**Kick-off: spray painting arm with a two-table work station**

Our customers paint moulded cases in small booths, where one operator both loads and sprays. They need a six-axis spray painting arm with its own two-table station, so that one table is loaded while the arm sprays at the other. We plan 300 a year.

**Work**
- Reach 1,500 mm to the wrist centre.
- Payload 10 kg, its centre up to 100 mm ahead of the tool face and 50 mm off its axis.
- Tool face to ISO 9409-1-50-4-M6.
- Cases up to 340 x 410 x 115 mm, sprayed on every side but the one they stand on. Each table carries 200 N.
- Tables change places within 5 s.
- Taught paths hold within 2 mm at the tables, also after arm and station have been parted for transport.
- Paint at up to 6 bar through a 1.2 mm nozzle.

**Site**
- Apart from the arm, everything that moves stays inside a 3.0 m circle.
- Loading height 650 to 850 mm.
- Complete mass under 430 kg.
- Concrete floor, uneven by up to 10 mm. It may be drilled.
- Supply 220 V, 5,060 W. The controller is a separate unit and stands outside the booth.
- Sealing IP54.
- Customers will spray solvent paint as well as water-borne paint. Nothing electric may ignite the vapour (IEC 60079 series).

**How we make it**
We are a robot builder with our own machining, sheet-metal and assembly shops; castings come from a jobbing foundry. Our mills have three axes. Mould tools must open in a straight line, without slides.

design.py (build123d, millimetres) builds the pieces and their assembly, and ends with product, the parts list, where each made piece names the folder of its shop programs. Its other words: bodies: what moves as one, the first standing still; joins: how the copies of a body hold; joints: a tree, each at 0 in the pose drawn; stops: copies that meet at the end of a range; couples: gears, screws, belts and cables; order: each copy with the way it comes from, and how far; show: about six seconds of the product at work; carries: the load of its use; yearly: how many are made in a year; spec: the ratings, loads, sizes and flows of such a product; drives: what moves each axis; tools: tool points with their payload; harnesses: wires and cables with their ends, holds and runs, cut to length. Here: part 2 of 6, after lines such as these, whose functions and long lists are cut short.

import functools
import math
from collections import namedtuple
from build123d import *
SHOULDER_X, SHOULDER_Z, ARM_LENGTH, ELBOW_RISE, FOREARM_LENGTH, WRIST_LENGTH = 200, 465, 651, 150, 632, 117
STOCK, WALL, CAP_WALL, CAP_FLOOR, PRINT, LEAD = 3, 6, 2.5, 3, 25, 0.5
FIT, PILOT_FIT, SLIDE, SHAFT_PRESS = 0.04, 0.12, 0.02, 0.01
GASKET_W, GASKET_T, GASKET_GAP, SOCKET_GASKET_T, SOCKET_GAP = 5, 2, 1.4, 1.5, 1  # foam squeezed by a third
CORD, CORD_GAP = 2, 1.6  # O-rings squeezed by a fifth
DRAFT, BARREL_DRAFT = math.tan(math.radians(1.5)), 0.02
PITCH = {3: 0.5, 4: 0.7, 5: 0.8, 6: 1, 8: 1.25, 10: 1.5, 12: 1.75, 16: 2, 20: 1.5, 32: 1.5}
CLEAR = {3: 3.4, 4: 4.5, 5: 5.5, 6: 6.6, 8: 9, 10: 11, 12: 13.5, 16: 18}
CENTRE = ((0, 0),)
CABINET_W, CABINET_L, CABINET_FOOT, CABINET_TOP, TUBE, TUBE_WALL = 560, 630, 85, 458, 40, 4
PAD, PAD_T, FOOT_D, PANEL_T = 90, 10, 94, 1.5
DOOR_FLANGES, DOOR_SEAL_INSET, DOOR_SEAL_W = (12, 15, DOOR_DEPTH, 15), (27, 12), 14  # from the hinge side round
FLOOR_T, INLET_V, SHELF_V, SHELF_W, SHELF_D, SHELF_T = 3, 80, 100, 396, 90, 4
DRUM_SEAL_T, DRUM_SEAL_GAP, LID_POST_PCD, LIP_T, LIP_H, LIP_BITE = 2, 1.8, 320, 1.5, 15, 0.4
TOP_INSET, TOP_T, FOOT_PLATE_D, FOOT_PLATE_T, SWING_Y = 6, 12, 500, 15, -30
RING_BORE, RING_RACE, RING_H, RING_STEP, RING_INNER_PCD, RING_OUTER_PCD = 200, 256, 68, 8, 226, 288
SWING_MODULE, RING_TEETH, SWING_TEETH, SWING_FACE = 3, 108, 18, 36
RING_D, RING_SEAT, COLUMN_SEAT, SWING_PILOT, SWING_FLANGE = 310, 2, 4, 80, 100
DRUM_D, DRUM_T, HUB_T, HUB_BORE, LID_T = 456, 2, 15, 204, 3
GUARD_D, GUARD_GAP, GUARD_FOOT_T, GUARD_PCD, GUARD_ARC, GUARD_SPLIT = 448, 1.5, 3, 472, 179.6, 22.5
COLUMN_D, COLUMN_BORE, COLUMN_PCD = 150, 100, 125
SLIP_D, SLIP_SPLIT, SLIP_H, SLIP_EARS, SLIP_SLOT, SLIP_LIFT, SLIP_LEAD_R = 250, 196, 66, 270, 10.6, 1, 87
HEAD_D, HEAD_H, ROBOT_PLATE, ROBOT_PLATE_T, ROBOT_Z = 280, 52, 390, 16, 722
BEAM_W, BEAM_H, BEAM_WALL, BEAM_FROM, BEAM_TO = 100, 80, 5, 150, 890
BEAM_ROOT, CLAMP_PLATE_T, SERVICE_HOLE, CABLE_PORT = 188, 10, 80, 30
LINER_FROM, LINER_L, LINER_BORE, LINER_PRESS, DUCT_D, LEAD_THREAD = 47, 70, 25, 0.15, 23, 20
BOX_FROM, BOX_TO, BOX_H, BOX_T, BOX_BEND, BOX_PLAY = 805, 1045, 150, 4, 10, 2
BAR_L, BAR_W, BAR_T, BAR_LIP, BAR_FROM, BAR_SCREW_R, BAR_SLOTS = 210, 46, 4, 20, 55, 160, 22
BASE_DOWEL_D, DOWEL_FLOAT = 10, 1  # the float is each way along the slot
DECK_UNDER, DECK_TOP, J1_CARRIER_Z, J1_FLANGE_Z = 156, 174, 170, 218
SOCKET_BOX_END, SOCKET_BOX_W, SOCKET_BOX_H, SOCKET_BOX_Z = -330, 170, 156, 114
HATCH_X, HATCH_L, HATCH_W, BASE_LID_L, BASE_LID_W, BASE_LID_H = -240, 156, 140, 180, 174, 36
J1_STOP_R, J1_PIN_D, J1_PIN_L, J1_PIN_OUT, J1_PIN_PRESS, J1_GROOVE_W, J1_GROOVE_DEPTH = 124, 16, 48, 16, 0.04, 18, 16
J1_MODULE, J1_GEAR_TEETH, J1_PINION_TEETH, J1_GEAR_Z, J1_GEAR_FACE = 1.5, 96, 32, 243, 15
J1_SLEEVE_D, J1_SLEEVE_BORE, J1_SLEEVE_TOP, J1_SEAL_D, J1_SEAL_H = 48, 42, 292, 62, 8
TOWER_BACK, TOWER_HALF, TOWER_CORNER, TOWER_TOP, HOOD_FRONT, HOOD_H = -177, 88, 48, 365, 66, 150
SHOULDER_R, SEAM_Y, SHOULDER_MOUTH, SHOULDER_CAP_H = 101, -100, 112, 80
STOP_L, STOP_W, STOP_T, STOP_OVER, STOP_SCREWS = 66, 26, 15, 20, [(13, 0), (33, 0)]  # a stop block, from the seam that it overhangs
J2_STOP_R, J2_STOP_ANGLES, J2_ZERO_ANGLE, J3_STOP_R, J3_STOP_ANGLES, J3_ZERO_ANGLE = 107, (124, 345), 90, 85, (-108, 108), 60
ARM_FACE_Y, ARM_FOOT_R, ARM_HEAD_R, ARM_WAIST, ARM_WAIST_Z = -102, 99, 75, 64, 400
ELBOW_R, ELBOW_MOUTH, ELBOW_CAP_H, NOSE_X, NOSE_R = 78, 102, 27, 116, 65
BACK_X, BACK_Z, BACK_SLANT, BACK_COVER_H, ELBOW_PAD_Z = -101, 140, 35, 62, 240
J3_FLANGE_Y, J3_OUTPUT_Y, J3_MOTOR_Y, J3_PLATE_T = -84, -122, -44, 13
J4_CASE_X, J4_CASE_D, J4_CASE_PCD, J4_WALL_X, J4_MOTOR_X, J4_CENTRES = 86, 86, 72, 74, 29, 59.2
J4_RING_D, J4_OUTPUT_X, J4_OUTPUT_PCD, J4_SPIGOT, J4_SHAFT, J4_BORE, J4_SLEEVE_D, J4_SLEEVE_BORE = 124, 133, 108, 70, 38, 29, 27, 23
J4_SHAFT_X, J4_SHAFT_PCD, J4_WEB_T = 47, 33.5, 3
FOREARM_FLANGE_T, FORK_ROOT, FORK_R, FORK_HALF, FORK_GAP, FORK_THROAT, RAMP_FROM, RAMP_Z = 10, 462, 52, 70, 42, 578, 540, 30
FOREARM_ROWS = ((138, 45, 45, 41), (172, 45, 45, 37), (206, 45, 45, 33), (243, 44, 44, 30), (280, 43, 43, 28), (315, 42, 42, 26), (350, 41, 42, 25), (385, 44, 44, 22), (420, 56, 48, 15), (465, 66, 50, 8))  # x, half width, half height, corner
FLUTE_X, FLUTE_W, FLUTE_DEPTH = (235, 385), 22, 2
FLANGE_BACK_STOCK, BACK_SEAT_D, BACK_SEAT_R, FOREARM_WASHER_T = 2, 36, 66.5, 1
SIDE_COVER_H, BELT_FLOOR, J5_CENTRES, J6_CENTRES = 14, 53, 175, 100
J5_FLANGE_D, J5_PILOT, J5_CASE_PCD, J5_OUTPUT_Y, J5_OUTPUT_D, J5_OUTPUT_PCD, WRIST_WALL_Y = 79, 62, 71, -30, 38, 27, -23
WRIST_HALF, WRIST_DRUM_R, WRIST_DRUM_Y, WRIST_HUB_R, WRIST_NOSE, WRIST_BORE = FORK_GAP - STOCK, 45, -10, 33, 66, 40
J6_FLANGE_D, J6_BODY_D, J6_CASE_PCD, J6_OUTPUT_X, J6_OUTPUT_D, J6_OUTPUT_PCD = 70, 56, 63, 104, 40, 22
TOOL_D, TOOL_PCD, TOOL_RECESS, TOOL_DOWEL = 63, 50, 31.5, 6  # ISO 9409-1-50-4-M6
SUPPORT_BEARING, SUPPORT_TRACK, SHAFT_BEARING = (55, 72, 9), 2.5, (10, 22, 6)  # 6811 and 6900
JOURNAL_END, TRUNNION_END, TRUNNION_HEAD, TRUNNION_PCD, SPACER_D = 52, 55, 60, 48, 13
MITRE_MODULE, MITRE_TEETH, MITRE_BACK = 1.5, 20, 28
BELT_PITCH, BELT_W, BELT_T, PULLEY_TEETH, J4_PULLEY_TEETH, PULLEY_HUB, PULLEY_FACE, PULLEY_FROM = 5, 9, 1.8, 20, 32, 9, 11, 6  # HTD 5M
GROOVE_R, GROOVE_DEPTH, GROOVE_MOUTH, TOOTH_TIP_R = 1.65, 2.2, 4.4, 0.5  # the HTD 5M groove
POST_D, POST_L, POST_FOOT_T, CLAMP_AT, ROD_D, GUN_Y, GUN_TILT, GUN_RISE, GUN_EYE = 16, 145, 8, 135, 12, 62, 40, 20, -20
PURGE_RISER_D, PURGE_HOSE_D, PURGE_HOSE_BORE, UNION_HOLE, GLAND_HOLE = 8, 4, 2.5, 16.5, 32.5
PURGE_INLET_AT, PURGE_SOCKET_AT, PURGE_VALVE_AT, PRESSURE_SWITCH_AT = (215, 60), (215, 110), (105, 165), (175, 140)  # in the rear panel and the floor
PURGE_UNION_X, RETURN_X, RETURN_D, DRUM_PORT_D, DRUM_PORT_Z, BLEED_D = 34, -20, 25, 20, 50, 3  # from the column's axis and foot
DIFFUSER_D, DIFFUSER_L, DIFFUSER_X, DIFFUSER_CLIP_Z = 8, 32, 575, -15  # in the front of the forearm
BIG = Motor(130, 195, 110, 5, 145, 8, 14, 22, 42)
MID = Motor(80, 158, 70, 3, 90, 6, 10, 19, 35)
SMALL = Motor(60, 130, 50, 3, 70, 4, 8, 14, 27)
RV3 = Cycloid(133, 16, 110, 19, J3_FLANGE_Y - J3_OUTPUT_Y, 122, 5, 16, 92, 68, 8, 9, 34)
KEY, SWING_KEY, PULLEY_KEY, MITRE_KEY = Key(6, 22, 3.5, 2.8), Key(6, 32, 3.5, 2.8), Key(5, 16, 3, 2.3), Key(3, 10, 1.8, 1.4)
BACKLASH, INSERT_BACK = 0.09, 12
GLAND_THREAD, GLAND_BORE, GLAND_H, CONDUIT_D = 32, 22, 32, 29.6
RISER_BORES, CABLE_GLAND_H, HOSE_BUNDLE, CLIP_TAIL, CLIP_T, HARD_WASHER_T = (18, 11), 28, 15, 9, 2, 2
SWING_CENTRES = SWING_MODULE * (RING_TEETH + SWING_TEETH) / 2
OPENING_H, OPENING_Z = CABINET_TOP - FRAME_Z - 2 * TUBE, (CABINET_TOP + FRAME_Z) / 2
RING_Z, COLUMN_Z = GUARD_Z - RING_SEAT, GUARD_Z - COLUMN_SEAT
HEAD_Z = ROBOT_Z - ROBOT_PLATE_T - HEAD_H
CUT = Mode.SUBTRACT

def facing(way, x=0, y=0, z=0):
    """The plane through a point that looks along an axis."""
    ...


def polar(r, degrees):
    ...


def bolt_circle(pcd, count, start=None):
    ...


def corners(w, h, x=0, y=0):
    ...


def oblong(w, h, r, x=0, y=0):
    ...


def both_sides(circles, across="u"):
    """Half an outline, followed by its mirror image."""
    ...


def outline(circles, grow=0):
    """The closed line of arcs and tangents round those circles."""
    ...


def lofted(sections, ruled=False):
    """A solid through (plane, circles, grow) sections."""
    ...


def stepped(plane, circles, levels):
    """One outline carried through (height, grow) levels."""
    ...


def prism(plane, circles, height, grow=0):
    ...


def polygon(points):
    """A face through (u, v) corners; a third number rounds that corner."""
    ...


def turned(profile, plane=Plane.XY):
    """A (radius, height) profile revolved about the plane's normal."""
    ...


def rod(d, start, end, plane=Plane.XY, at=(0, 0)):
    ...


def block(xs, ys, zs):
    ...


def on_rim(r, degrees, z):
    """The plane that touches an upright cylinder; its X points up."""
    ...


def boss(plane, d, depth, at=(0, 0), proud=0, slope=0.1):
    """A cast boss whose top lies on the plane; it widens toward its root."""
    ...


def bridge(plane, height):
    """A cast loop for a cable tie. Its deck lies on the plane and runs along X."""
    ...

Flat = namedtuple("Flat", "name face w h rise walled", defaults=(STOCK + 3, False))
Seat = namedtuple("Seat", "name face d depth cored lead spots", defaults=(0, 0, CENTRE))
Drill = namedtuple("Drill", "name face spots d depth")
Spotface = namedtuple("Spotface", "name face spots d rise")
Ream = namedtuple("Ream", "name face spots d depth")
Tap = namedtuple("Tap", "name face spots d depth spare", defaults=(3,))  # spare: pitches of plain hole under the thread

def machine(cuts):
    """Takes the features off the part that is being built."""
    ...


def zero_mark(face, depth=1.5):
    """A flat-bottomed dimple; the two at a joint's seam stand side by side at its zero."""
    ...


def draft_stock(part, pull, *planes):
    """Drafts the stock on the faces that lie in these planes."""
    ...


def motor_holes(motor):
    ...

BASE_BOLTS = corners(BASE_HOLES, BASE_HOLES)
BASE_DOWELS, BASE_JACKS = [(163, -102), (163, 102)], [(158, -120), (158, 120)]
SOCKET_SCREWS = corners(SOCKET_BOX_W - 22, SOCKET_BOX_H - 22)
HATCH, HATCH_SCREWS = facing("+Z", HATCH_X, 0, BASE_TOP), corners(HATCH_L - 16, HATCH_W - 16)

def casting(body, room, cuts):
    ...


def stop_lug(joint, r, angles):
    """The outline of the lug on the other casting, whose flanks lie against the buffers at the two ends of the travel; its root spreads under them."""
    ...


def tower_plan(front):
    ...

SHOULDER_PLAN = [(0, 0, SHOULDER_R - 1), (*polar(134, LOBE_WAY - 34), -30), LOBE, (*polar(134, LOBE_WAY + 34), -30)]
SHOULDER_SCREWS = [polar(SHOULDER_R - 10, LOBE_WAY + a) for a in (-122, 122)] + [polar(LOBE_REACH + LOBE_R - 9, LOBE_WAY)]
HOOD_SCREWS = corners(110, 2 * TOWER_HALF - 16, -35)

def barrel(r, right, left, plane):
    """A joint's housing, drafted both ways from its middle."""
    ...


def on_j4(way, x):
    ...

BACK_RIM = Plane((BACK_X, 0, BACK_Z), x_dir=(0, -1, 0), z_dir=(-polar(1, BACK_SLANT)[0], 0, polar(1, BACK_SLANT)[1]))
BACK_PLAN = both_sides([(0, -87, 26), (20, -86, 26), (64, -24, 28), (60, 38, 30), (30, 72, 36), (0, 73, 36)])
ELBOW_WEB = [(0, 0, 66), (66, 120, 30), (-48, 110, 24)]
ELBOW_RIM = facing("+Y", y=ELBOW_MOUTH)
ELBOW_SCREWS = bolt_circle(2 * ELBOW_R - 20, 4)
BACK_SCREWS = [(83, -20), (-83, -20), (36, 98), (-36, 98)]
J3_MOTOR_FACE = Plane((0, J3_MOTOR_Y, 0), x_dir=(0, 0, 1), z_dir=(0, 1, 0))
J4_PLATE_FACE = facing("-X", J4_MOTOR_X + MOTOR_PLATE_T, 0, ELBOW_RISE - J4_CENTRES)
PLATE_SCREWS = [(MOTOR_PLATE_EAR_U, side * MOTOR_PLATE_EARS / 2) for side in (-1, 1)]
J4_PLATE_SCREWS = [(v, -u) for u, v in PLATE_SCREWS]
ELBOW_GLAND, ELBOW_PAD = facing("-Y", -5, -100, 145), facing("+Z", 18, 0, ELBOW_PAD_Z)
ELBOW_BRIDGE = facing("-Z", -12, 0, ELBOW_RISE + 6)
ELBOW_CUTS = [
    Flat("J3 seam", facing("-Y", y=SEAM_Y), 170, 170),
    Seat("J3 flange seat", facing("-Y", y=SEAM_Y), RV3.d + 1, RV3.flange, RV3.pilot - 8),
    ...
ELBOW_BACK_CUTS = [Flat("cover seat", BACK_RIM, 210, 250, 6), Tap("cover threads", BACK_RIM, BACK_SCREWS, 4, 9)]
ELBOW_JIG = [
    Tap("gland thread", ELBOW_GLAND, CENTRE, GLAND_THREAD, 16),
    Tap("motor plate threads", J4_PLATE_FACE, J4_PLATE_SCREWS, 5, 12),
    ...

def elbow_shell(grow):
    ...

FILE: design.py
@functools.cache
def elbow_body():
    with BuildPart() as body:
        add(elbow_shell(0))
        add(stepped(facing("-Y"), ELBOW_WEB, [(-74, -12), (-66, -2), (0, 0), (66, -2), (74, -12)]))
        add(barrel(ELBOW_R, SEAM_Y, ELBOW_MOUTH, facing("+Y")))
        add(stepped(ELBOW_PAD, both_sides([(36, 0, 6), (35, 27, 6), (-37, 27, 6), (-38, 0, 6)], "v"), [(-26, 5), (STOCK, 0)]))
        for side in (1, -1):
            add(stepped(facing("-Y"), [(-92, 114, 8), (58, 134, 16), (58, 158, 16), (-50, 176, 8)], [(side * 72, 9), (side * 94, 1), (side * 96.5, -3)]))
        add(boss(ELBOW_GLAND, 44, 12))
        add(stepped(facing("-Y", y=ARM_FACE_Y + STOP_OVER), stop_lug("J3", J3_STOP_R, J3_STOP_ANGLES), [(h, -h * DRAFT) for h in (-20, STOP_OVER - 3)]))
        draft_stock(body, "+Y", on_j4("+X", NOSE_X + STOCK), BACK_RIM.offset(STOCK), ELBOW_PAD.offset(STOCK))
    return body.part


@functools.cache
def elbow_room():
    bore = ELBOW_R - WALL - 2
    with BuildPart() as room:
        add(elbow_shell(-WALL - 1))
        add(stepped(facing("-Y"), ELBOW_WEB, [(-62, -12), (-56, -8), (40, -8), (46, -12)]))
        split(bisect_by=facing("-X", J4_WALL_X - 2))
        add(turned([(0, 60), (29, 60), (29, J4_CASE_X + STOCK), (J4_CASE_D / 2 - STOCK, J4_CASE_X + STOCK), (J4_CASE_D / 2 - STOCK, NOSE_X + PRINT), (0, NOSE_X + PRINT)], on_j4("+X", 0)))
        add(turned([(0, SEAM_Y - PRINT), (RV3.d / 2 - 4, SEAM_Y - PRINT), (RV3.d / 2 - 2, J3_FLANGE_Y - STOCK), (RV3.pilot / 2 - STOCK, J3_FLANGE_Y - STOCK), (RV3.pilot / 2 - STOCK, J3_FLANGE_Y + RV3.back + 2), (MID.pilot / 2 - STOCK, J3_FLANGE_Y + RV3.back + 2),
                    (MID.pilot / 2 - STOCK, J3_MOTOR_Y + STOCK), (40, J3_MOTOR_Y + STOCK), (40, J3_MOTOR_Y - 2), (bore + 1, J3_MOTOR_Y - 2, 6), (bore - 3, ELBOW_MOUTH + PRINT), (0, ELBOW_MOUTH + PRINT)], facing("+Y")))
        add([boss(ELBOW_RIM, 14, 20, at, PRINT + 1, 0.02) for at in ELBOW_SCREWS], mode=CUT)
        add([rod(18, -5, STOCK, J3_MOTOR_FACE, at) for at in motor_holes(MID)], mode=CUT)
        add([boss(BACK_RIM, 16, 18, at, PRINT + 1, 0.02) for at in BACK_SCREWS], mode=CUT)
        add([boss(J4_PLATE_FACE, 16, 50, at, STOCK, 0.08) for at in J4_PLATE_SCREWS], mode=CUT)
        add(bridge(ELBOW_BRIDGE, 85), mode=CUT)
    return room.part


def make_elbow():
    return casting(elbow_body(), elbow_room(), ELBOW_CUTS + ELBOW_BACK_CUTS + ELBOW_JIG)


# ================================================================ forearm
def on_j5(way, y, back=0):
    return facing(way, FOREARM_LENGTH - back, y)


FORK_PLAN = [(FORK_ROOT, 0, FORK_R), (FOREARM_LENGTH, 0, FORK_R)]
COVER_SCREWS = [*corners(90, 2 * FORK_R - 13, 540), (FORK_ROOT - FORK_R + 6, 0), (FOREARM_LENGTH + FORK_R - 6, 0)]
FORK_SIDES = (("-Y", -1, J5_CENTRES), ("+Y", 1, J6_CENTRES))
FOREARM_BRIDGE = facing("-Y", 372, 8)


def cheek_cuts(way, side, centres):
    rim, plate = facing(way, y=side * FORK_HALF), on_j5(way, side * BELT_FLOOR, centres)
    return [
        Flat("cover seat", facing(way, (FORK_ROOT + FOREARM_LENGTH) / 2, side * FORK_HALF), 290, 2 * FORK_R + 8),
        Seat("reducer well", on_j5(way, side * FORK_HALF), J5_FLANGE_D + 2, FORK_HALF - BELT_FLOOR, 50),
        Seat("J5 bore", on_j5(way, side * BELT_FLOOR), SUPPORT_BEARING[1] + SLIDE if side > 0 else J5_PILOT, 14, 50, LEAD),
        Spotface("motor plate seats", plate, PLATE_SCREWS, 18, FORK_HALF - BELT_FLOOR + 1),
        Tap("motor plate threads", plate, PLATE_SCREWS, 5, 10),
        Tap("cover threads", rim, COVER_SCREWS, 3, 8),
    ]


FOREARM_CUTS = [
    *(cut for side in FORK_SIDES for cut in cheek_cuts(*side)),
    Tap("J5 case threads", on_j5("-Y", -BELT_FLOOR), bolt_circle(J5_CASE_PCD, 8), 4, 13),
    Flat("flange", facing("-X", J4_OUTPUT_X), 136, 136, 6),
    Seat("J4 pilot", facing("-X", J4_OUTPUT_X), J4_SPIGOT, 6 + CORD_GAP, 50, LEAD),
    Drill("flange holes", facing("-X", J4_OUTPUT_X), bolt_circle(J4_OUTPUT_PCD, 8), CLEAR[5], FOREARM_FLANGE_T + FLANGE_BACK_STOCK + 1),
]
# The flange's screws bear on hardened washers in milled seats. They are torqued between the ribs with an offset key on the torque wrench
BACK_SEAT, BACK_SEAT_SPOTS = facing("+X", J4_OUTPUT_X + FOREARM_FLANGE_T), bolt_circle(2 * BACK_SEAT_R, 8)
DIFFUSER_SEAT = Plane((DIFFUSER_X, -BELT_FLOOR - STOCK, DIFFUSER_CLIP_Z), x_dir=(0, 0, -1), z_dir=(0, -1, 0))
FOREARM_JIG = [zero_mark(facing("+Z", J4_OUTPUT_X + 4, 0, J4_RING_D / 2)), zero_mark(facing("+Z", FOREARM_LENGTH, -FORK_GAP - 7, FORK_R)), Tap("diffuser clip thread", DIFFUSER_SEAT, CENTRE, 5, 9.5, 2)]


def forearm_tube(grow):
    return lofted([(facing("+X", x), both_sides([(w - r - DRAFT * (h - r), r - h, r), (w - r, 0, r), (w - r - DRAFT * (h - r), h - r, r)]), grow) for x, w, h, r in FOREARM_ROWS])

def flutes(depth, grow=0):
    """What lies over the floors of the long shallow flutes in the tube's two flanks."""
    return prism(facing("-Y", y=FORK_HALF), [(x, 0, FLUTE_W / 2) for x in FLUTE_X], 2 * FORK_HALF, grow) - forearm_tube(-depth)


@functools.cache
def forearm_body():
    collar = J4_OUTPUT_X + FOREARM_FLANGE_T + FLANGE_BACK_STOCK
    ramp = [(RAMP_FROM - 19, FORK_R + 11), (FORK_THROAT - 1, RAMP_Z), (FORK_THROAT, 0), (FORK_THROAT - 1, -RAMP_Z), (RAMP_FROM - 19, -FORK_R - 11), (700, -FORK_R - 11), (700, FORK_R + 11)]
    gap = [(FORK_GAP + 2, -76), (FORK_GAP, 0), (FORK_GAP + 2, 76), (-FORK_GAP - 2, 76), (-FORK_GAP, 0), (-FORK_GAP - 2, -76)]
    with BuildPart() as body:
        add(prism(facing("-Y", y=FORK_HALF + STOCK), FORK_PLAN, 2 * (FORK_HALF + STOCK)))
        add(forearm_tube(0))
        add(flutes(FLUTE_DEPTH), mode=CUT)
        add(Solid.extrude(facing("-Y", y=60) * polygon(ramp), (0, -120, 0)) & Solid.extrude(facing("+X", 500) * polygon(gap), (220, 0, 0)), mode=CUT)
        add(turned([(0, J4_OUTPUT_X - STOCK), (J4_RING_D / 2, J4_OUTPUT_X - STOCK), (J4_RING_D / 2, collar, 2), (0, collar)], facing("+X")))
        rib = lofted([(facing("+X", x), [(36, 0, 5), (reach, 0, 3.5)], 0) for x, reach in ((collar - 2, 57), (collar + 16, 51), (collar + 52, 40))], True)
        add([rib.rotate(Axis.X, 45 * k) for k in range(8)])
        draft_stock(body, "+Z", facing("-X", J4_OUTPUT_X - STOCK), *(facing(way, y=side * (FORK_HALF + STOCK)) for way, side, _ in FORK_SIDES))
    return body.part


@functools.cache
def forearm_room():
    inside, out = FORK_R - WALL, FORK_HALF + PRINT
    with BuildPart() as room:
        add(forearm_tube(-WALL))
        add(flutes(WALL + 1.5, 4), mode=CUT)
        split(bisect_by=facing("+X", J4_OUTPUT_X + 14))
        add(rod(56, J4_OUTPUT_X - 40, J4_OUTPUT_X + 20, facing("+X")))
        add(prism(facing("-Y", y=out), both_sides([(560, 24, 8), (538, inside - 10, 10), (FORK_ROOT, 0, inside)], "v"), 2 * out))
        for way, side, centres in FORK_SIDES:
            floor = facing(way, y=side * (BELT_FLOOR + STOCK))
            add(prism(floor, [(530, 0, 42), (FOREARM_LENGTH, 0, 38)], out - BELT_FLOOR - STOCK))
            add(rod(54, 1, -16, floor, (FOREARM_LENGTH, 0)))
            add([rod(12, -18, PRINT + 1, facing(way, y=side * FORK_HALF), at) for at in COVER_SCREWS], mode=CUT)
            add([prism(on_j5(way, side * (BELT_FLOOR - 1), centres), [(u, v, 6.5), (u, v * 1.3, 7)], -14) for u, v in PLATE_SCREWS], mode=CUT)
            add([rod(12, -2, STOCK, on_j5(way, side * BELT_FLOOR, centres), at) for at in PLATE_SCREWS], mode=CUT)
        add(bridge(FOREARM_BRIDGE, 45), mode=CUT)
    return room.part


def make_forearm():
    seats = [rod(BACK_SEAT_D, 0, 2 * FLANGE_BACK_STOCK, BACK_SEAT, at) for at in BACK_SEAT_SPOTS]
    return casting(forearm_body(), [forearm_room(), *seats], FOREARM_CUTS + FOREARM_JIG)


# ================================================================ wrist body
WRIST_PLUG = facing("+Z", 0, 10, WRIST_HUB_R + 2)
WRIST_CUTS = [
    Flat("right face", facing("-Y", y=-WRIST_HALF), 100, 100, 6),
    Seat("room for the reducer", facing("-Y", y=-WRIST_HALF), J5_PILOT + 3, WRIST_HALF + J5_OUTPUT_Y - 2),
    Seat("output pilot", facing("-Y", y=J5_OUTPUT_Y - 2), J5_OUTPUT_D, 2, 0, LEAD),
    Drill("output screw holes", facing("-Y", y=J5_OUTPUT_Y), bolt_circle(J5_OUTPUT_PCD, 6), CLEAR[5], 9),
    Flat("left face", facing("+Y", y=WRIST_HALF), 76, 76, 6),
    Seat("trunnion bore", facing("+Y", y=WRIST_HALF), WRIST_BORE, WRIST_HALF - WRIST_WALL_Y, 0, LEAD),
    Tap("trunnion threads", facing("+Y", y=WRIST_HALF), bolt_circle(TRUNNION_PCD, 6), 3, 10),
    Flat("nose", facing("+X", WRIST_NOSE), 80, 80, 6),
    Seat("J6 bore", facing("+X", WRIST_NOSE), WRIST_BORE, WRIST_NOSE - 8, 0, LEAD),
    Tap("J6 case threads", facing("+X", WRIST_NOSE), bolt_circle(J6_CASE_PCD, 8), 3, 8),
]
WRIST_JIG = [Tap("grease port", WRIST_PLUG, CENTRE, 8, 19), zero_mark(facing("+Z", 0, 6 - WRIST_HALF, WRIST_DRUM_R))]


@functools.cache
def wrist_body():
    end = WRIST_HALF + 2
    with BuildPart() as body:
        add(turned([(0, -end), (WRIST_DRUM_R, -end), (WRIST_DRUM_R, WRIST_DRUM_Y, 7), (WRIST_HUB_R, WRIST_DRUM_Y + 3, 3), (WRIST_HUB_R, WRIST_HALF - 4), (TRUNNION_HEAD / 2 - 1.5, end), (0, end)], facing("+Y")))
        add(turned([(0, 0), (24, 0), (J6_FLANGE_D / 2, WRIST_NOSE - 12, 20), (J6_FLANGE_D / 2, WRIST_NOSE + 2), (0, WRIST_NOSE + 2)], facing("+X")))
        draft_stock(body, "+Z", facing("-Y", y=-end), facing("+Y", y=end), facing("+X", WRIST_NOSE + 2))
        add(boss(WRIST_PLUG, 17, 10))
    return body.part


@functools.cache
def wrist_room():
    with BuildPart() as room:
        add(rod(WRIST_BORE - 2 * STOCK, WRIST_WALL_Y + STOCK, WRIST_HALF + PRINT, facing("+Y")))
        add(rod(WRIST_BORE - 2 * STOCK - 2, 0, WRIST_NOSE + PRINT, facing("+X")))
    return room.part


def make_wrist_body():
    return casting(wrist_body(), wrist_room(), WRIST_CUTS + WRIST_JIG)


# ================================================================ moulded covers
# A cover stands with its rim on z = 0. Its screws sit at the foot of channels in its side, on collars that reach through the gasket.
Cover = namedtuple("Cover", "levels screws screw")
BACK_CROWN = both_sides([(0, -62, 16), (7, -61, 16), (16, -34, 16), (15, 2, 16), (8, 16, 16), (0, 17, 16)])
BACK_WAIST = both_sides([(0, -80, 22), (14, -79, 22), (42, -29, 23), (39, 26, 24), (20, 52, 27), (0, 53, 27)])
ELBOW_PLAN = [(*polar(1, a), ELBOW_R - 3) for a in (45, 135, 225, 315)]
HOOD = Cover([(z, tower_plan(HOOD_FRONT), grow) for z, grow in ((0, 0), (HOOD_H - 18, -4), (HOOD_H - 5, -10), (HOOD_H, -22))], HOOD_SCREWS, 4)
SHOULDER_CAP = Cover([(z, SHOULDER_PLAN, grow) for z, grow in ((0, 0), (SHOULDER_CAP_H - 24, -2), (SHOULDER_CAP_H, -21))], SHOULDER_SCREWS, 4)
ELBOW_CAP = Cover([(z, ELBOW_PLAN, grow) for z, grow in ((0, 0), (9, -0.5), (ELBOW_CAP_H, -17))], ELBOW_SCREWS, 4)
BACK_COVER = Cover([(0, BACK_PLAN, 0), (7, BACK_PLAN, -0.5), (38, BACK_WAIST, 0), (BACK_COVER_H, BACK_CROWN, 0)], BACK_SCREWS, 4)
SIDE_COVER = Cover([(z, FORK_PLAN, grow) for z, grow in ((0, 0), (7, -0.5), (SIDE_COVER_H, -9))], COVER_SCREWS, 3)


def cover_solid(cover, wall):
    """The outside of a cover, or with a wall the room inside it."""
    top = cover.levels[-1][0]
    levels = [(z - wall * (1 if z == top else 0.4 if z else 0), grow - wall * (0.5 if z == top else 1)) for z, _, grow in cover.levels]
    plans = [plan for _, plan, _ in cover.levels]
    rim = outline(plans[0])
    with BuildPart() as solid:
        add(stepped(Plane.XY, plans[0], levels) if plans[0] == plans[-1] else lofted([(Plane.XY.offset(z), plan, grow) for plan, (z, grow) in zip(plans, levels)], True))
        for u, v in cover.screws:
            out = Vector(u, v) + (rim.closest_points((u, v, 0))[0] - Vector(u, v)).normalized() * 20
            channel = [(u, v, cover.screw + 0.5), (out.X, out.Y, cover.screw + 2)]
            add(stepped(Plane.XY, channel, [(-1 if wall else CAP_FLOOR, wall), (top + 1, wall + top * DRAFT * 0.7)]), mode=CUT)
    return solid.part


def cover_pins(cover):
    r = CLEAR[cover.screw] / 2
    return [turned([(0, -GASKET_GAP), (r, -GASKET_GAP), (r + 0.1, CAP_FLOOR), (0, CAP_FLOOR)], Plane((*at, 0))) for at in cover.screws]


def cover_collars(cover):
    return [turned([(0, -GASKET_GAP), (cover.screw - 0.1, -GASKET_GAP), (cover.screw, 0), (0, 0)], Plane((*at, 0))) for at in cover.screws]


def moulding(cover):
    with BuildPart() as part:
        add(cover_solid(cover, 0))
        add(cover_solid(cover, CAP_WALL), mode=CUT)
        add(cover_collars(cover))
        add(cover_pins(cover), mode=CUT)
    return part.part


def make_motor_hood():
    return moulding(HOOD)


def make_shoulder_cap():
    return moulding(SHOULDER_CAP)


def make_elbow_cap():
    return moulding(ELBOW_CAP)


def make_back_cover():
    return moulding(BACK_COVER)


def make_side_cover():
    return moulding(SIDE_COVER)


# Self-adhesive closed-cell gaskets, which run along the rim and round each screw
Gasket = namedtuple("Gasket", "t plan screws hole")
HOOD_GASKET, SHOULDER_GASKET, ELBOW_GASKET, BACK_GASKET, SIDE_GASKET = (Gasket(GASKET_T, cover.levels[0][1], cover.screws, 2 * cover.screw + 0.6) for cover in (HOOD, SHOULDER_CAP, ELBOW_CAP, BACK_COVER, SIDE_COVER))
SOCKET_GASKET = Gasket(SOCKET_GASKET_T, oblong(SOCKET_BOX_W - 4, SOCKET_BOX_H - 2, 9), SOCKET_SCREWS, 10.6)
LID_GASKET = Gasket(SOCKET_GASKET_T, oblong(HATCH_L, HATCH_W, 7), HATCH_SCREWS, 10.6)
REAR_HATCH_W, REAR_HATCH_H, REAR_HATCH_V, HAND_HOLE_X = 420, 160, -46, BEAM_TO + 46
REAR_HATCH_SCREWS = [((REAR_HATCH_W - 16) * (k / 3 - 0.5), side * (REAR_HATCH_H / 2 - 8)) for side in (-1, 1) for k in range(4)]
HATCH_GASKET = Gasket(SOCKET_GASKET_T, oblong(REAR_HATCH_W, REAR_HATCH_H, 7), REAR_HATCH_SCREWS, 10.6)
BOX_GASKET = Gasket(SOCKET_GASKET_T, oblong(BEAM_W, BEAM_W, 7), corners(BEAM_W - 16, BEAM_W - 16), 10.6)


def gasket_sketch(gasket):
    with BuildSketch() as sketch:
        add(Face(outline(gasket.plan)))
        add(Face(outline(gasket.plan, -GASKET_W)), mode=CUT)
        with Locations(*gasket.screws):
            Circle(gasket.hole / 2 + 2.5)
            Circle(gasket.hole / 2, mode=CUT)
    return sketch.sketch


def gasket_of(gasket):
    with BuildPart() as part:
        extrude(gasket_sketch(gasket), gasket.t, (0, 0, 1))
    return part.part


def make_hood_gasket():
    return gasket_of(HOOD_GASKET)


def make_shoulder_gasket():
    return gasket_of(SHOULDER_GASKET)


def make_elbow_gasket():
    return gasket_of(ELBOW_GASKET)


def make_back_gasket():
    return gasket_of(BACK_GASKET)


def make_side_gasket():
    return gasket_of(SIDE_GASKET)


def make_socket_gasket():
    return gasket_of(SOCKET_GASKET)


def make_lid_gasket():
    return gasket_of(LID_GASKET)


def make_hatch_gasket():
    return gasket_of(HATCH_GASKET)


def make_box_gasket():
    return gasket_of(BOX_GASKET)


# ================================================================ gears and pulleys
def tooth_flanks(module, teeth, backlash):
    """Points up one flank of an involute tooth that lies on X, as (radius, degrees)."""
    pitch = module * teeth / 2
    base, root, tip = pitch * math.cos(math.radians(20)), pitch - 1.25 * module, pitch + module
    involute = lambda r: math.tan(a := math.acos(min(base / r, 1))) - a
    half = lambda r: math.degrees(math.pi / 2 / teeth - backlash / 2 / pitch + involute(pitch) - involute(r))
    return [(r, half(r)) for r in ([root] if root < base else []) + [max(root, base), pitch, tip]]


def gear_face(module, teeth):
    flank, edges = tooth_flanks(module, teeth, BACKLASH), []
    for k in range(teeth):
        rise, fall = ([polar(r, 360 * k / teeth + way * a) for r, a in flank] for way in (-1, 1))
        for side in (rise, fall):
            edges += [Edge.make_three_point_arc(*side[-3:])] + [Edge.make_line(*side[:2])] * (len(side) > 3)
        edges += [Edge.make_line(rise[-1], fall[-1]), Edge.make_line(fall[0], polar(flank[0][0], 360 * (k + 1) / teeth - flank[0][1]))]
    return Face(Wire(edges))


def toothed(module, teeth, start, end):
    return Solid.extrude(Pos(0, 0, start) * gear_face(module, teeth), (0, 0, end - start))


def keyway(bore, start, end, key=KEY):
    return block((0, bore / 2 + key.rise), (-key.side / 2, key.side / 2), (start, end))


def key_solid(key):
    r = key.side / 2
    return prism(facing("+X", -r), [(0, r, r), (0, key.length - r, r)], key.side)


def key_place(shaft, end, key=KEY):
    return Pos((shaft + key.side) / 2 - key.sunk, 0, end - key.length - 2)


def key_seat(shaft, end, key=KEY):
    return key_place(shaft, end, key) * key_solid(key)


J1_PINION_L, J1_PINION_FACE, PINION_HUB = BIG.reach - BIG.spigot - 2, J1_GEAR_FACE + 3, 36


def pinion_blank(module, teeth, face, length, bore):
    """The outside of a pinion from its toothed end to the end of its hub, and its bore."""
    tip = module * (teeth + 2) / 2
    hub = [(PINION_HUB / 2, face), (PINION_HUB / 2, length)] if length > face else []
    return [(tip - 1, 0), (tip, 1), (tip, face - 1), (tip - 1, face), *hub], [(bore / 2 + LEAD, 0), (bore / 2, LEAD), (bore / 2, length - LEAD), (bore / 2 + LEAD, length)]


def ring_of(outside, inside, plane=Plane.XY):
    """A turned part from its outside and its bore, both as rising (radius, height) points."""
    return turned([*outside, *reversed(inside or [(0, outside[0][1]), (0, outside[-1][1])])], plane)


def pinion(module, teeth, face, length):
    with BuildPart() as part:
        add(ring_of(*pinion_blank(module, teeth, face, length, BIG.shaft)))
        add(toothed(module, teeth, -1, length + 1), mode=Mode.INTERSECT)
        add(keyway(BIG.shaft, 0, length), mode=CUT)
    return part.part


def make_j1_pinion():
    return pinion(J1_MODULE, J1_PINION_TEETH, J1_PINION_FACE, J1_PINION_L)


def make_swing_pinion():
    return pinion(SWING_MODULE, SWING_TEETH, SWING_FACE, SWING_FACE)


def pulley_r(teeth):
    return teeth * BELT_PITCH / 2 / math.pi - 0.57


def pulley_rim(teeth):
    """The circles that the rim runs round: for each groove a tooth's tip, the root and the next tip."""
    r = pulley_r(teeth)
    half = math.degrees(GROOVE_MOUTH / 2 / (r - TOOTH_TIP_R))
    groove = ((r - TOOTH_TIP_R, -half, TOOTH_TIP_R), (r - GROOVE_DEPTH + GROOVE_R, 0, -GROOVE_R), (r - TOOTH_TIP_R, half, TOOTH_TIP_R))
    return [(*polar(reach, 360 * k / teeth + a), radius) for k in range(teeth) for reach, a, radius in groove]


J4_PULLEY_HUB, PULLEY_L, J4_PULLEY_SCREWS = 54, PULLEY_HUB + PULLEY_FACE, bolt_circle(J4_SHAFT_PCD, 6)
J4_PULLEY = ([(J4_PULLEY_HUB / 2, 0), (J4_PULLEY_HUB / 2, PULLEY_HUB), (pulley_r(J4_PULLEY_TEETH) + 0.2, PULLEY_HUB), (pulley_r(J4_PULLEY_TEETH) + 0.2, PULLEY_L)],
             [(J4_SHAFT / 2 + LEAD, 0), (J4_SHAFT / 2, LEAD), (J4_SHAFT / 2, PULLEY_L - J4_WEB_T), (J4_SLEEVE_D / 2 + 0.5, PULLEY_L - J4_WEB_T), (J4_SLEEVE_D / 2 + 0.5, PULLEY_L)])
J4_PULLEY_CUTS = [Drill("screw holes", facing("+Z", z=PULLEY_L), J4_PULLEY_SCREWS, CLEAR[3], J4_WEB_T + 1)]


def make_j4_pulley():
    """Its web is screwed to the end of the reducer's hollow shaft."""
    with BuildPart() as part:
        add([rod(J4_PULLEY_HUB, 0, PULLEY_HUB), prism(Plane.XY.offset(PULLEY_HUB), pulley_rim(J4_PULLEY_TEETH), PULLEY_FACE)])
        add(ring_of(J4_PULLEY[1], None), mode=CUT)
        machine(J4_PULLEY_CUTS)
    return part.part


PULLEY_TAPS = [Tap("set screw", facing("+Y", 0, 13, 4), CENTRE, 4, 7)]


def make_pulley(flanged=True):
    """Only a motor's pulley has flanges, so that the belt slides off the driven one."""
    with BuildPart() as part:
        add([rod(26, 0, PULLEY_HUB), prism(Plane.XY.offset(PULLEY_HUB - 1), pulley_rim(PULLEY_TEETH), PULLEY_FACE + 2)])
        if flanged:
            add([rod(36, PULLEY_HUB - 1, PULLEY_HUB), rod(36, PULLEY_L, PULLEY_L + 1)])
        add([rod(SMALL.shaft, 0, PULLEY_L + 1), keyway(SMALL.shaft, 0, PULLEY_L + 1, PULLEY_KEY)], mode=CUT)
        machine(PULLEY_TAPS)
    return part.part


def make_belt(centres, far_teeth=PULLEY_TEETH):
    """The belt's back, lying on the tips of both pulleys; its teeth are left out."""
    wheels = [(0, 0, pulley_r(PULLEY_TEETH)), (centres, 0, pulley_r(far_teeth))]
    with BuildPart() as part:
        add(prism(Plane.XY, wheels, BELT_W, BELT_T))
        add(prism(Plane.XY, wheels, BELT_W, 0.03), mode=CUT)
    return part.part


MITRE_TAPS = [Tap("set screw", facing("+Y", 0, 11, MITRE_BACK - 5), CENTRE, 4, 7)]


@functools.cache
def make_mitre_gear():
    """The cone's apex is the origin. The teeth are those of the spur gear on the back cone, drawn in to the apex."""
    r, s = MITRE_MODULE * MITRE_TEETH / 2, math.sqrt(0.5)
    flank = [((r + (v - r / s) * s) / (r - (v - r / s) * s), a / s) for v, a in tooth_flanks(MITRE_MODULE, MITRE_TEETH / s, 2 * BACKLASH)]
    rays = [polar(slope, 360 * k / MITRE_TEETH + way * a) for k in range(MITRE_TEETH) for way in (-1, 1) for slope, a in flank[::-way]]
    with BuildPart() as part:
        add(Solid.make_loft([Wire.make_polygon([(u * z, v * z, z) for u, v in rays]) for z in (9, 18)], True))
        add(turned([(0, 12), (9.5, 12), (12, 9.5), (16.8, 13.2), (13, 17), (0, 17)]), mode=Mode.INTERSECT)
        add([rod(22, 17, MITRE_BACK - 1), rod(SPACER_D, MITRE_BACK - 1, MITRE_BACK)])
        add([rod(SHAFT_BEARING[0], 0, MITRE_BACK), keyway(SHAFT_BEARING[0], 0, MITRE_BACK, MITRE_KEY)], mode=CUT)
        machine(MITRE_TAPS)
    return part.part


# ================================================================ turned pieces
def turned_piece(profiles, cuts=()):
    with BuildPart() as part:
        add(ring_of(*profiles))
        if cuts:
            machine(cuts)
    return part.part


def sleeve(flange_d, flange_t, d, bore, length):
    return ([(flange_d / 2, 0), (flange_d / 2, flange_t), (d / 2, flange_t), (d / 2, length - 2), (d / 2 - 0.6, length)],
            [(bore / 2 + 1.5, 0), (bore / 2, 1.5), (bore / 2, length - 4), (d / 2 - 1.4, length)])


J1_SLEEVE = sleeve(J1_SEAL_D - 0.4, 4, J1_SLEEVE_D - FIT, J1_SLEEVE_BORE, J1_SLEEVE_TOP - J1_CARRIER_Z + 4)
J4_SLEEVE = sleeve(J4_SPIGOT - 0.2, 3, J4_SLEEVE_D, J4_SLEEVE_BORE, 104)
# Toughened, so that a crash bends the pin and does not snap it.
J1_PIN_R = (J1_PIN_D + J1_PIN_PRESS) / 2
STOP_PIN = ([(J1_PIN_R - 0.6, 0), (J1_PIN_R, 2), (J1_PIN_R, J1_PIN_L - 1), (J1_PIN_R - 1, J1_PIN_L)], None)


def make_stop_pin():
    return turned_piece(STOP_PIN)


def make_j1_sleeve():
    return turned_piece(J1_SLEEVE)


def make_j4_sleeve():
    return turned_piece(J4_SLEEVE)


# The trunnion and the cross shaft are drawn with the wrist centre at their origin.
# Only the inner rings of its three bearings are pressed.
SEAT_R, LAND_R = (SHAFT_BEARING[1] + SLIDE) / 2, 9.5
JOURNAL_R, SHAFT_R, GEAR_SEAT_R = (SUPPORT_BEARING[0] + SHAFT_PRESS) / 2, (SHAFT_BEARING[0] + SHAFT_PRESS / 2) / 2, (SHAFT_BEARING[0] - FIT) / 2
TRUNNION = ([((WRIST_BORE - FIT) / 2 - LEAD, MITRE_BACK), ((WRIST_BORE - FIT) / 2, MITRE_BACK + LEAD), ((WRIST_BORE - FIT) / 2, WRIST_HALF), (JOURNAL_R - LEAD, WRIST_HALF), (JOURNAL_R, WRIST_HALF + LEAD),
             (JOURNAL_R, JOURNAL_END), (TRUNNION_HEAD / 2, JOURNAL_END), (TRUNNION_HEAD / 2, TRUNNION_END)],
            [(SEAT_R + LEAD, MITRE_BACK), (SEAT_R, MITRE_BACK + LEAD), (SEAT_R, MITRE_BACK + SHAFT_BEARING[2]), (LAND_R, MITRE_BACK + SHAFT_BEARING[2]),
             (LAND_R, TRUNNION_END - SHAFT_BEARING[2]), (SEAT_R, TRUNNION_END - SHAFT_BEARING[2]), (SEAT_R, TRUNNION_END - LEAD), (SEAT_R + LEAD, TRUNNION_END)])
TRUNNION_JIG = [Drill("screw holes", facing("+Z", z=TRUNNION_END), bolt_circle(TRUNNION_PCD, 6), CLEAR[3], TRUNNION_END - WRIST_HALF + 1)]


def make_trunnion():
    return turned_piece(TRUNNION, TRUNNION_JIG)


SHAFT_FROM, SHAFT_END = 13, BELT_FLOOR + SMALL.reach
MITRE_SEAT, PULLEY_SEAT = (SHAFT_BEARING[0], MITRE_BACK - 1, MITRE_KEY), (SMALL.shaft, SHAFT_END, PULLEY_KEY)
CROSS_SHAFT = ([(GEAR_SEAT_R - LEAD, SHAFT_FROM), (GEAR_SEAT_R, SHAFT_FROM + LEAD), (GEAR_SEAT_R, MITRE_BACK), (SHAFT_R, MITRE_BACK + LEAD), (SHAFT_R, TRUNNION_END), (6.5, TRUNNION_END), ((SMALL.shaft - FIT) / 2, TRUNNION_END + 1),
                ((SMALL.shaft - FIT) / 2, SHAFT_END - LEAD), ((SMALL.shaft - FIT) / 2 - LEAD, SHAFT_END)], None)
BEARING_SPACER = tuple([(d / 2, MITRE_BACK + SHAFT_BEARING[2]), (d / 2, TRUNNION_END - SHAFT_BEARING[2])] for d in (SPACER_D, SHAFT_BEARING[0] + 0.2))


def make_cross_shaft():
    with BuildPart() as part:
        add(ring_of(*CROSS_SHAFT))
        add([key_seat(*MITRE_SEAT), key_seat(*PULLEY_SEAT)], mode=CUT)
    return part.part


def make_bearing_spacer():
    return turned_piece(BEARING_SPACER)


TOOL_T = WRIST_LENGTH - J6_OUTPUT_X + 3
TOOL_FLANGE = ([(TOOL_D / 2 - 3, -TOOL_T), (TOOL_D / 2, 3 - TOOL_T), (TOOL_D / 2, -LEAD), (TOOL_D / 2 - LEAD, 0)],
               [(J6_OUTPUT_D / 2 + LEAD, -TOOL_T), (J6_OUTPUT_D / 2, LEAD - TOOL_T), (J6_OUTPUT_D / 2, 3 - TOOL_T), (6, 3 - TOOL_T), (6, -6), (TOOL_RECESS / 2, -6), (TOOL_RECESS / 2, -LEAD), (TOOL_RECESS / 2 + LEAD, 0)])
TOOL_SCREWS, TOOL_PIN = bolt_circle(TOOL_PCD, 4), [(TOOL_PCD / 2, 0)]
TOOL_CUTS = [
    Spotface("screw seats", facing("+Z", z=-9), bolt_circle(J6_OUTPUT_PCD, 6), 7.5, 3),
    Drill("screw holes", facing("+Z", z=-9), bolt_circle(J6_OUTPUT_PCD, 6), CLEAR[4], 5),
    Tap("tool threads", Plane.XY, TOOL_SCREWS, 6, 10),
    Ream("dowel hole", Plane.XY, TOOL_PIN, TOOL_DOWEL, 7),
]


def make_tool_flange():
    return turned_piece(TOOL_FLANGE, TOOL_CUTS)


POST_FOOT = ([((TOOL_RECESS - FIT) / 2 - LEAD, -4), ((TOOL_RECESS - FIT) / 2, LEAD - 4), ((TOOL_RECESS - FIT) / 2, 0), (TOOL_D / 2, 0), (TOOL_D / 2, POST_FOOT_T - LEAD), (TOOL_D / 2 - LEAD, POST_FOOT_T)], None)
POST_FOOT_JIG = [Drill("screw holes", facing("-Z"), TOOL_SCREWS, CLEAR[6], POST_FOOT_T + 1), Ream("dowel hole", facing("-Z"), TOOL_PIN, TOOL_DOWEL, POST_FOOT_T + 1), Ream("post bore", facing("-Z", z=-4), CENTRE, POST_D, POST_FOOT_T + 5)]


def make_post_foot():
    return turned_piece(POST_FOOT, POST_FOOT_JIG)


POST_R, POST_IN = (POST_D - FIT) / 2, 10
GUN_POST = ([(POST_R - 1, -POST_IN), (POST_R, 1 - POST_IN), (POST_R, POST_L - 1), (POST_R - 1, POST_L)], None)


def make_gun_post():
    return turned_piece(GUN_POST)


CLAMP_X, CLAMP_Y, CLAMP_T, ROD_AT, ROD_FROM, ROD_TO = (-17, 32), (-15, 15), 26, 19, -15, GUN_Y + 20
GUN_ROD = ([((ROD_D - FIT) / 2 - 1, ROD_FROM), ((ROD_D - FIT) / 2, ROD_FROM + 1), ((ROD_D - FIT) / 2, ROD_TO - 1), ((ROD_D - FIT) / 2 - 1, ROD_TO)], None)
CLAMP_JIG = [
    Ream("post bore", facing("+Z", z=CLAMP_T / 2), CENTRE, POST_D, CLAMP_T + 1),
    Ream("rod bore", facing("+Y", ROD_AT, CLAMP_Y[1]), CENTRE, ROD_D, 31),
    Tap("post screw", facing("-X", CLAMP_X[0]), CENTRE, 6, 12),
    Tap("rod screw", facing("+Z", ROD_AT, 0, CLAMP_T / 2), CENTRE, 6, 11),
]


def make_gun_rod():
    return turned_piece(GUN_ROD)


def make_cross_clamp():
    with BuildPart() as part:
        add(block(CLAMP_X, CLAMP_Y, (-CLAMP_T / 2, CLAMP_T / 2)))
        fillet(part.edges().filter_by(Axis.X), 2)
        machine(CLAMP_JIG)
    return part.part


COLUMN_H = HEAD_Z - COLUMN_Z + 3

COLUMN_BOLTS = bolt_circle(COLUMN_PCD, 8)
COLUMN = ([(COLUMN_D / 2 - 1, 0), ((COLUMN_D - FIT) / 2, 1), ((COLUMN_D - FIT) / 2, COLUMN_H - 1), (COLUMN_D / 2 - 1, COLUMN_H)], [(COLUMN_BORE / 2, 0), (COLUMN_BORE / 2, COLUMN_H)])
COLUMN_JIG = [
    *(Tap("end threads", face, COLUMN_BOLTS, 12, 30) for face in (facing("-Z"), facing("+Z", z=COLUMN_H))),
    Drill("purge port to the drum", on_rim(COLUMN_D / 2, 0, DRUM_PORT_Z), CENTRE, DRUM_PORT_D, (COLUMN_D - COLUMN_BORE) / 2 + 4),
]
COLUMN_HEAD = ([(HEAD_D / 2 - 2, 0), (HEAD_D / 2, 2), (HEAD_D / 2, HEAD_H - 2), (HEAD_D / 2 - 2, HEAD_H)], [(COLUMN_D / 2 + LEAD, 0), (COLUMN_D / 2, LEAD), (COLUMN_D / 2, 3), (COLUMN_BORE / 2, 3), (COLUMN_BORE / 2, HEAD_H)])
HEAD_PORTS = [on_rim(HEAD_D / 2, a, HEAD_H / 2) for a in (135, 90, 180)]  # for the power riser, the encoder riser and the hoses
HEAD_JIG = [
    Drill("bolt holes", facing("+Z", z=HEAD_H), COLUMN_BOLTS, CLEAR[12], HEAD_H),
    *(Drill("cable port", face, CENTRE, CABLE_PORT, (HEAD_D - COLUMN_BORE) / 2 + 4) for face in HEAD_PORTS),
    *(Tap("gland thread", face, CENTRE, GLAND_THREAD, 12) for face in HEAD_PORTS),
]
LINER_R = (CABLE_PORT + LINER_PRESS) / 2
PORT_LINER = ([(LINER_R - 0.4, 0), (LINER_R, 2), (LINER_R, LINER_L)], [(LINER_BORE / 2 + flare, z) for flare, z in ((1.5, 0), (0.8, 1), (0.3, 4), (0, 10), (0, LINER_L))])  # bell-mouthed toward the column


def make_port_liner():
    return turned_piece(PORT_LINER)


def make_column():
    return turned_piece(COLUMN, COLUMN_JIG)


def make_column_head():
    return turned_piece(COLUMN_HEAD, HEAD_JIG)


# ================================================================ plates and sheet metal
# rim and windows are outlines round circles, holes are (u, v, d), and jig holds what is drilled and tapped afterwards.
Plate = namedtuple("Plate", "t rim holes windows jig", defaults=((), (), ()))


def sized(spots, d):
    return [(u, v, d) for u, v in spots]


def moved(spots, x, y):
    return [(u + x, v + y) for u, v in spots]


def tapped(t, spots, d):
    return Tap("threads", facing("+Z", z=t), spots, d, t + 2 * PITCH[d])


def plate_sketch(plate):
    with BuildSketch() as sketch:
        if len(plate.rim) == 1:
            Circle(plate.rim[0][2])
        else:
            add(Face(outline(plate.rim)))
        for u, v, d in plate.holes:
            with Locations((u, v)):
                Circle(d / 2, mode=CUT)
        for window in plate.windows:
            add(Face(outline(window)), mode=CUT)
    return sketch.sketch


def plate_of(plate, milled=()):
    with BuildPart() as part:
        extrude(plate_sketch(plate), plate.t, (0, 0, 1))
        if plate.jig:
            machine([*milled, *plate.jig])
    return part.part


def flange(edge, width, t, r, height):
    """A bend of 90 degrees and its leg. edge: the plane of the sheet's underside, with X pointing out over the edge."""
    with BuildPart() as leg:
        with BuildSketch(Plane.XZ):
            with Locations((0, r + t)):
                Circle(r + t)
                Circle(r, mode=CUT)
            Rectangle(r + t, r + t, align=Align.MIN, mode=Mode.INTERSECT)
            with Locations((r, r + t)):
                Rectangle(t, height - r - t, align=Align.MIN)
        extrude(amount=width / 2, both=True)
    return edge * leg.part


RING_BOLTS, HUB_BOLTS, SWING_SCREWS = bolt_circle(RING_INNER_PCD, 8), bolt_circle(RING_OUTER_PCD, 8), corners(80, 80, 0, SWING_CENTRES)
UNDER_HOLES = [*sized(COLUMN_BOLTS, CLEAR[12]), *sized(RING_BOLTS, CLEAR[12]), (0, 0, SERVICE_HOLE)]
BEAM_BOLTS, LID_SCREWS, BOX_SCREWS = corners(40, 56, BEAM_ROOT), [(BEAM_ROOT, 12), (-BEAM_ROOT, 12)], corners(44, 56, (BOX_FROM + BEAM_TO) / 2)
SLIP_SCREWS = [(0, SLIP_EARS / 2), (0, -SLIP_EARS / 2)]
TABLE_SCREWS, DRIVE_SCREWS = bolt_circle(48, 6), bolt_circle(80, 4)
BAR_SCREWS = [tuple(Vector(at).rotate(Axis.Z, 90 * k))[:2] for k in range(4) for at in corners(BAR_SLOTS, BAR_SLOTS, BAR_SCREW_R)]
# Bulkhead housings to EN 175301-801 by the length of their insert: 24 B for the motors, 6 B for the encoders and 10 B for the station, so that no plug fits another's socket
POWER_HAN, SIGNAL_HAN, STATION_HAN, HAN_W, HAN_H = 111, 51, 64, 43, 28
LEVER_PIVOT, HOOD_STUD, HOOD_STUD_D, LEVER_THROW = 16, 38, 5, 10
ARM_SOCKETS, REAR_SOCKETS = [(POWER_HAN, 0, 45), (SIGNAL_HAN, 0, -11)], [(POWER_HAN, -140, INLET_V), (SIGNAL_HAN, 0, INLET_V), (STATION_HAN, 140, INLET_V)]
BOARD_W, BOARD_H, BOARD_T, BOARD_V, STANDOFF_L = 104, 40, 1.6, -49, 10
BOARD_SCREWS = corners(BOARD_W - 9, BOARD_H - 9)
HOLDER_HOLES = [(-32.2, -3), (14.2, -15)]  # for an AA cell holder
SOCKET_T, EARTH_AT, REAR_EARTH_AT = 4, (62, 0), (66, INLET_V - 14)
EARTH_WAYS, EARTH_PITCH, EARTH_BAR_H, EARTH_BAR_FOOT, EARTH_BAR_SCREWS = 9, 6, 18, 4, [(-35, 0), (35, 0)]
ARM_BAR_AT, SHELF_BAR_AT = (0, 17), (-58, 34)
# On the shelf behind the inlets, as (across, cable): power riser, encoder riser, swing motor and station cables
SHELF_CLIPS = [(-140, RISER_BORES[0]), (0, RISER_BORES[1]), (-185, 8), (140, 12)]
SHELF_SCREWS = [(u + d / 2 + CLIP_TAIL, SHELF_D - 10) for u, d in SHELF_CLIPS]
# An M12 floor anchor through each pad, tightened to 5 kN, draws the cabinet down on its feet; its rod passes 12 clear of the foot
TIE_DOWN, ANCHOR_H, ANCHOR_WASHER_T = (66, 66), 120, 2.5
HOSE_D, DUCT_AT, INLET_X, INLET_H, INLET_PITCH, FITTING_L = {"paint": 6, "air": 8, "pilot": 6}, (-150, -150), -100, 36, 26, 38
INLET_SPOTS = [(k * INLET_PITCH, 0) for k in (-1, 0, 1)]
LID_R, LID_BORE_R, LID_SPLIT = DRUM_D / 2 + 1, COLUMN_D / 2 + 3, 0.4
GUARD_SCREWS, LID_POSTS = bolt_circle(GUARD_PCD, 8, 0), bolt_circle(LID_POST_PCD, 4)
EYE_THREADS = corners(508, 578, 0, -SWING_Y)  # over the posts, for DIN 580 M12 eye bolts of 240 kg each at 45 degrees; the station is lifted without the arm
# The ring, the column and the motor are centred in seats that are cut in one set-up
FOOT_PLATE_CUTS = [
    Seat("ring pilot", facing("+Z", z=FOOT_PLATE_T), RING_RACE, RING_SEAT, SERVICE_HOLE),
    Seat("column pilot", facing("+Z", z=FOOT_PLATE_T - RING_SEAT), COLUMN_D, COLUMN_SEAT - RING_SEAT, SERVICE_HOLE),
    Seat("motor pilot", facing("+Z", 0, SWING_CENTRES, FOOT_PLATE_T), SWING_PILOT, FOOT_PLATE_T + 0.5, SWING_PILOT - 2 * STOCK, LEAD),
]
HUB_CUTS = [Seat("ring pilot", facing("-Z"), RING_D + 0.3, RING_SEAT, HUB_BORE)]


def han_windows(sockets):
    return [oblong(size + 1, 35, 1, u, v) for size, u, v in sockets]


def han_screws(sockets):
    return [at for size, u, v in sockets for at in corners(size + 19, 32, u, v)]


def half_ring(inside, outside):
    return both_sides([(0, 0, -inside), (inside + 2, LID_SPLIT + 2, 2), (outside - 2, LID_SPLIT + 2, 2), (0, 0, outside)])


FOOT_PAD = Plate(PAD_T, oblong(PAD, PAD, 4, PAD / 2, PAD / 2), [(*TIE_DOWN, CLEAR[12])], jig=[tapped(PAD_T, [(TUBE / 2, TUBE / 2)], 16)])
TOP_PLATE = Plate(TOP_T, oblong(CABINET_W - 2 * TOP_INSET, CABINET_L - 2 * TOP_INSET, 6, 0, -SWING_Y), UNDER_HOLES, [oblong(SWING_FLANGE + 6, SWING_FLANGE + 6, 10, 0, SWING_CENTRES)], [tapped(TOP_T, EYE_THREADS, 12), tapped(TOP_T, [(0, SLIP_LEAD_R)], LEAD_THREAD)])
FOOT_PLATE = Plate(FOOT_PLATE_T, [(0, 0, FOOT_PLATE_D / 2)], [*UNDER_HOLES, (0, SLIP_LEAD_R, 18), (0, SWING_CENTRES, SWING_PILOT - 2 * STOCK)], jig=[tapped(FOOT_PLATE_T, SWING_SCREWS, 8), tapped(FOOT_PLATE_T, GUARD_SCREWS, 5)])
GUARD_FOOT = Plate(GUARD_FOOT_T, half_ring(GUARD_D / 2, FOOT_PLATE_D / 2), sized(bolt_circle(GUARD_PCD, 8)[:4], CLEAR[5]))
SWING_HUB = Plate(HUB_T, [(0, 0, DRUM_D / 2 - DRUM_T)], [(0, 0, HUB_BORE), *sized(HUB_BOLTS, CLEAR[10])], jig=[tapped(HUB_T, [(side * u, v) for side in (1, -1) for u, v in BEAM_BOLTS], 10), tapped(HUB_T, SLIP_SCREWS, 6), tapped(HUB_T, LID_POSTS, 5)])
# Over the column's bore, the purge air goes up through a union and comes back through a hole
PURGE_UNION_AT = (PURGE_UNION_X - SWING_Y, 0)
ROBOT_SEAT = Plate(ROBOT_PLATE_T, oblong(ROBOT_PLATE, ROBOT_PLATE, 8), [*((u - SWING_Y, v, CLEAR[12]) for u, v in COLUMN_BOLTS), (RETURN_X - SWING_Y, 0, RETURN_D)],
                   jig=[tapped(ROBOT_PLATE_T, [*BASE_BOLTS, PURGE_UNION_AT], 16), Ream("dowel holes", facing("+Z", z=ROBOT_PLATE_T), BASE_DOWELS, BASE_DOWEL_D, ROBOT_PLATE_T + 1)])
# The lid is in two halves, which slide out from under the arm
DRUM_LID = Plate(LID_T, half_ring(LID_BORE_R, LID_R), sized(LID_SCREWS + LID_POSTS[:2], CLEAR[5]))
# One sheet under both halves seals their split, the drum's rim and the beams' holes; its greased bore wipes the column
DRUM_SEAL = Plate(DRUM_SEAL_T, [(0, 0, LID_R)], [(0, 0, COLUMN_D - 2 * LIP_BITE), *((side * u, side * v, d) for u, v, d in DRUM_LID.holes for side in (1, -1))])
FRONT_PANEL = Plate(PANEL_T, oblong(CABINET_W - 2 * TUBE, OPENING_H, 2))
REAR_PANEL = Plate(SOCKET_T, FRONT_PANEL.rim, [(*PURGE_INLET_AT, UNION_HOLE)], windows=[*han_windows(REAR_SOCKETS), oblong(REAR_HATCH_W - 36, REAR_HATCH_H - 36, 10, 0, REAR_HATCH_V)],
                   jig=[tapped(SOCKET_T, [REAR_EARTH_AT, *han_screws(REAR_SOCKETS)], 4), tapped(SOCKET_T, moved(REAR_HATCH_SCREWS, 0, REAR_HATCH_V), 5), tapped(SOCKET_T, [PURGE_SOCKET_AT], LEAD_THREAD)])
REAR_HATCH, BOX_COVER = (Plate(2, gasket.plan, sized(gasket.screws, CLEAR[5]) + vent) for gasket, vent in ((HATCH_GASKET, []), (BOX_GASKET, sized(CENTRE, UNION_HOLE))))
CABINET_FLOOR = Plate(FLOOR_T, oblong(CABINET_W - 2 * TUBE, CABINET_L - 2 * TUBE, 2), [*sized(corners(CABINET_W - 2 * TIE_DOWN[0], CABINET_L - 2 * TIE_DOWN[1]), CLEAR[12]),
                                                                                      *sized([DUCT_AT, PURGE_VALVE_AT], GLAND_HOLE), (*PRESSURE_SWITCH_AT, UNION_HOLE)])
CABLE_SHELF = Plate(SHELF_T, oblong(SHELF_W, SHELF_D, 3, 0, SHELF_D / 2), jig=[tapped(SHELF_T, SHELF_SCREWS, 5), tapped(SHELF_T, moved(EARTH_BAR_SCREWS, *SHELF_BAR_AT), 4)])
INLET_PLATE = Plate(SHELF_T, oblong(3 * INLET_PITCH + 8, INLET_H, 2), sized(INLET_SPOTS, UNION_HOLE))
DOOR_SEAL = oblong(CABINET_L - 2 * (TUBE + DOOR_SEAL_INSET[0]), OPENING_H - 2 * DOOR_SEAL_INSET[1], 30)
DOOR_STOP = Plate(3, oblong(CABINET_L - 2 * TUBE, OPENING_H, 2), windows=[[(u, v, r - DOOR_SEAL_W - 1) for u, v, r in DOOR_SEAL]])  # a frame, which carries the seal
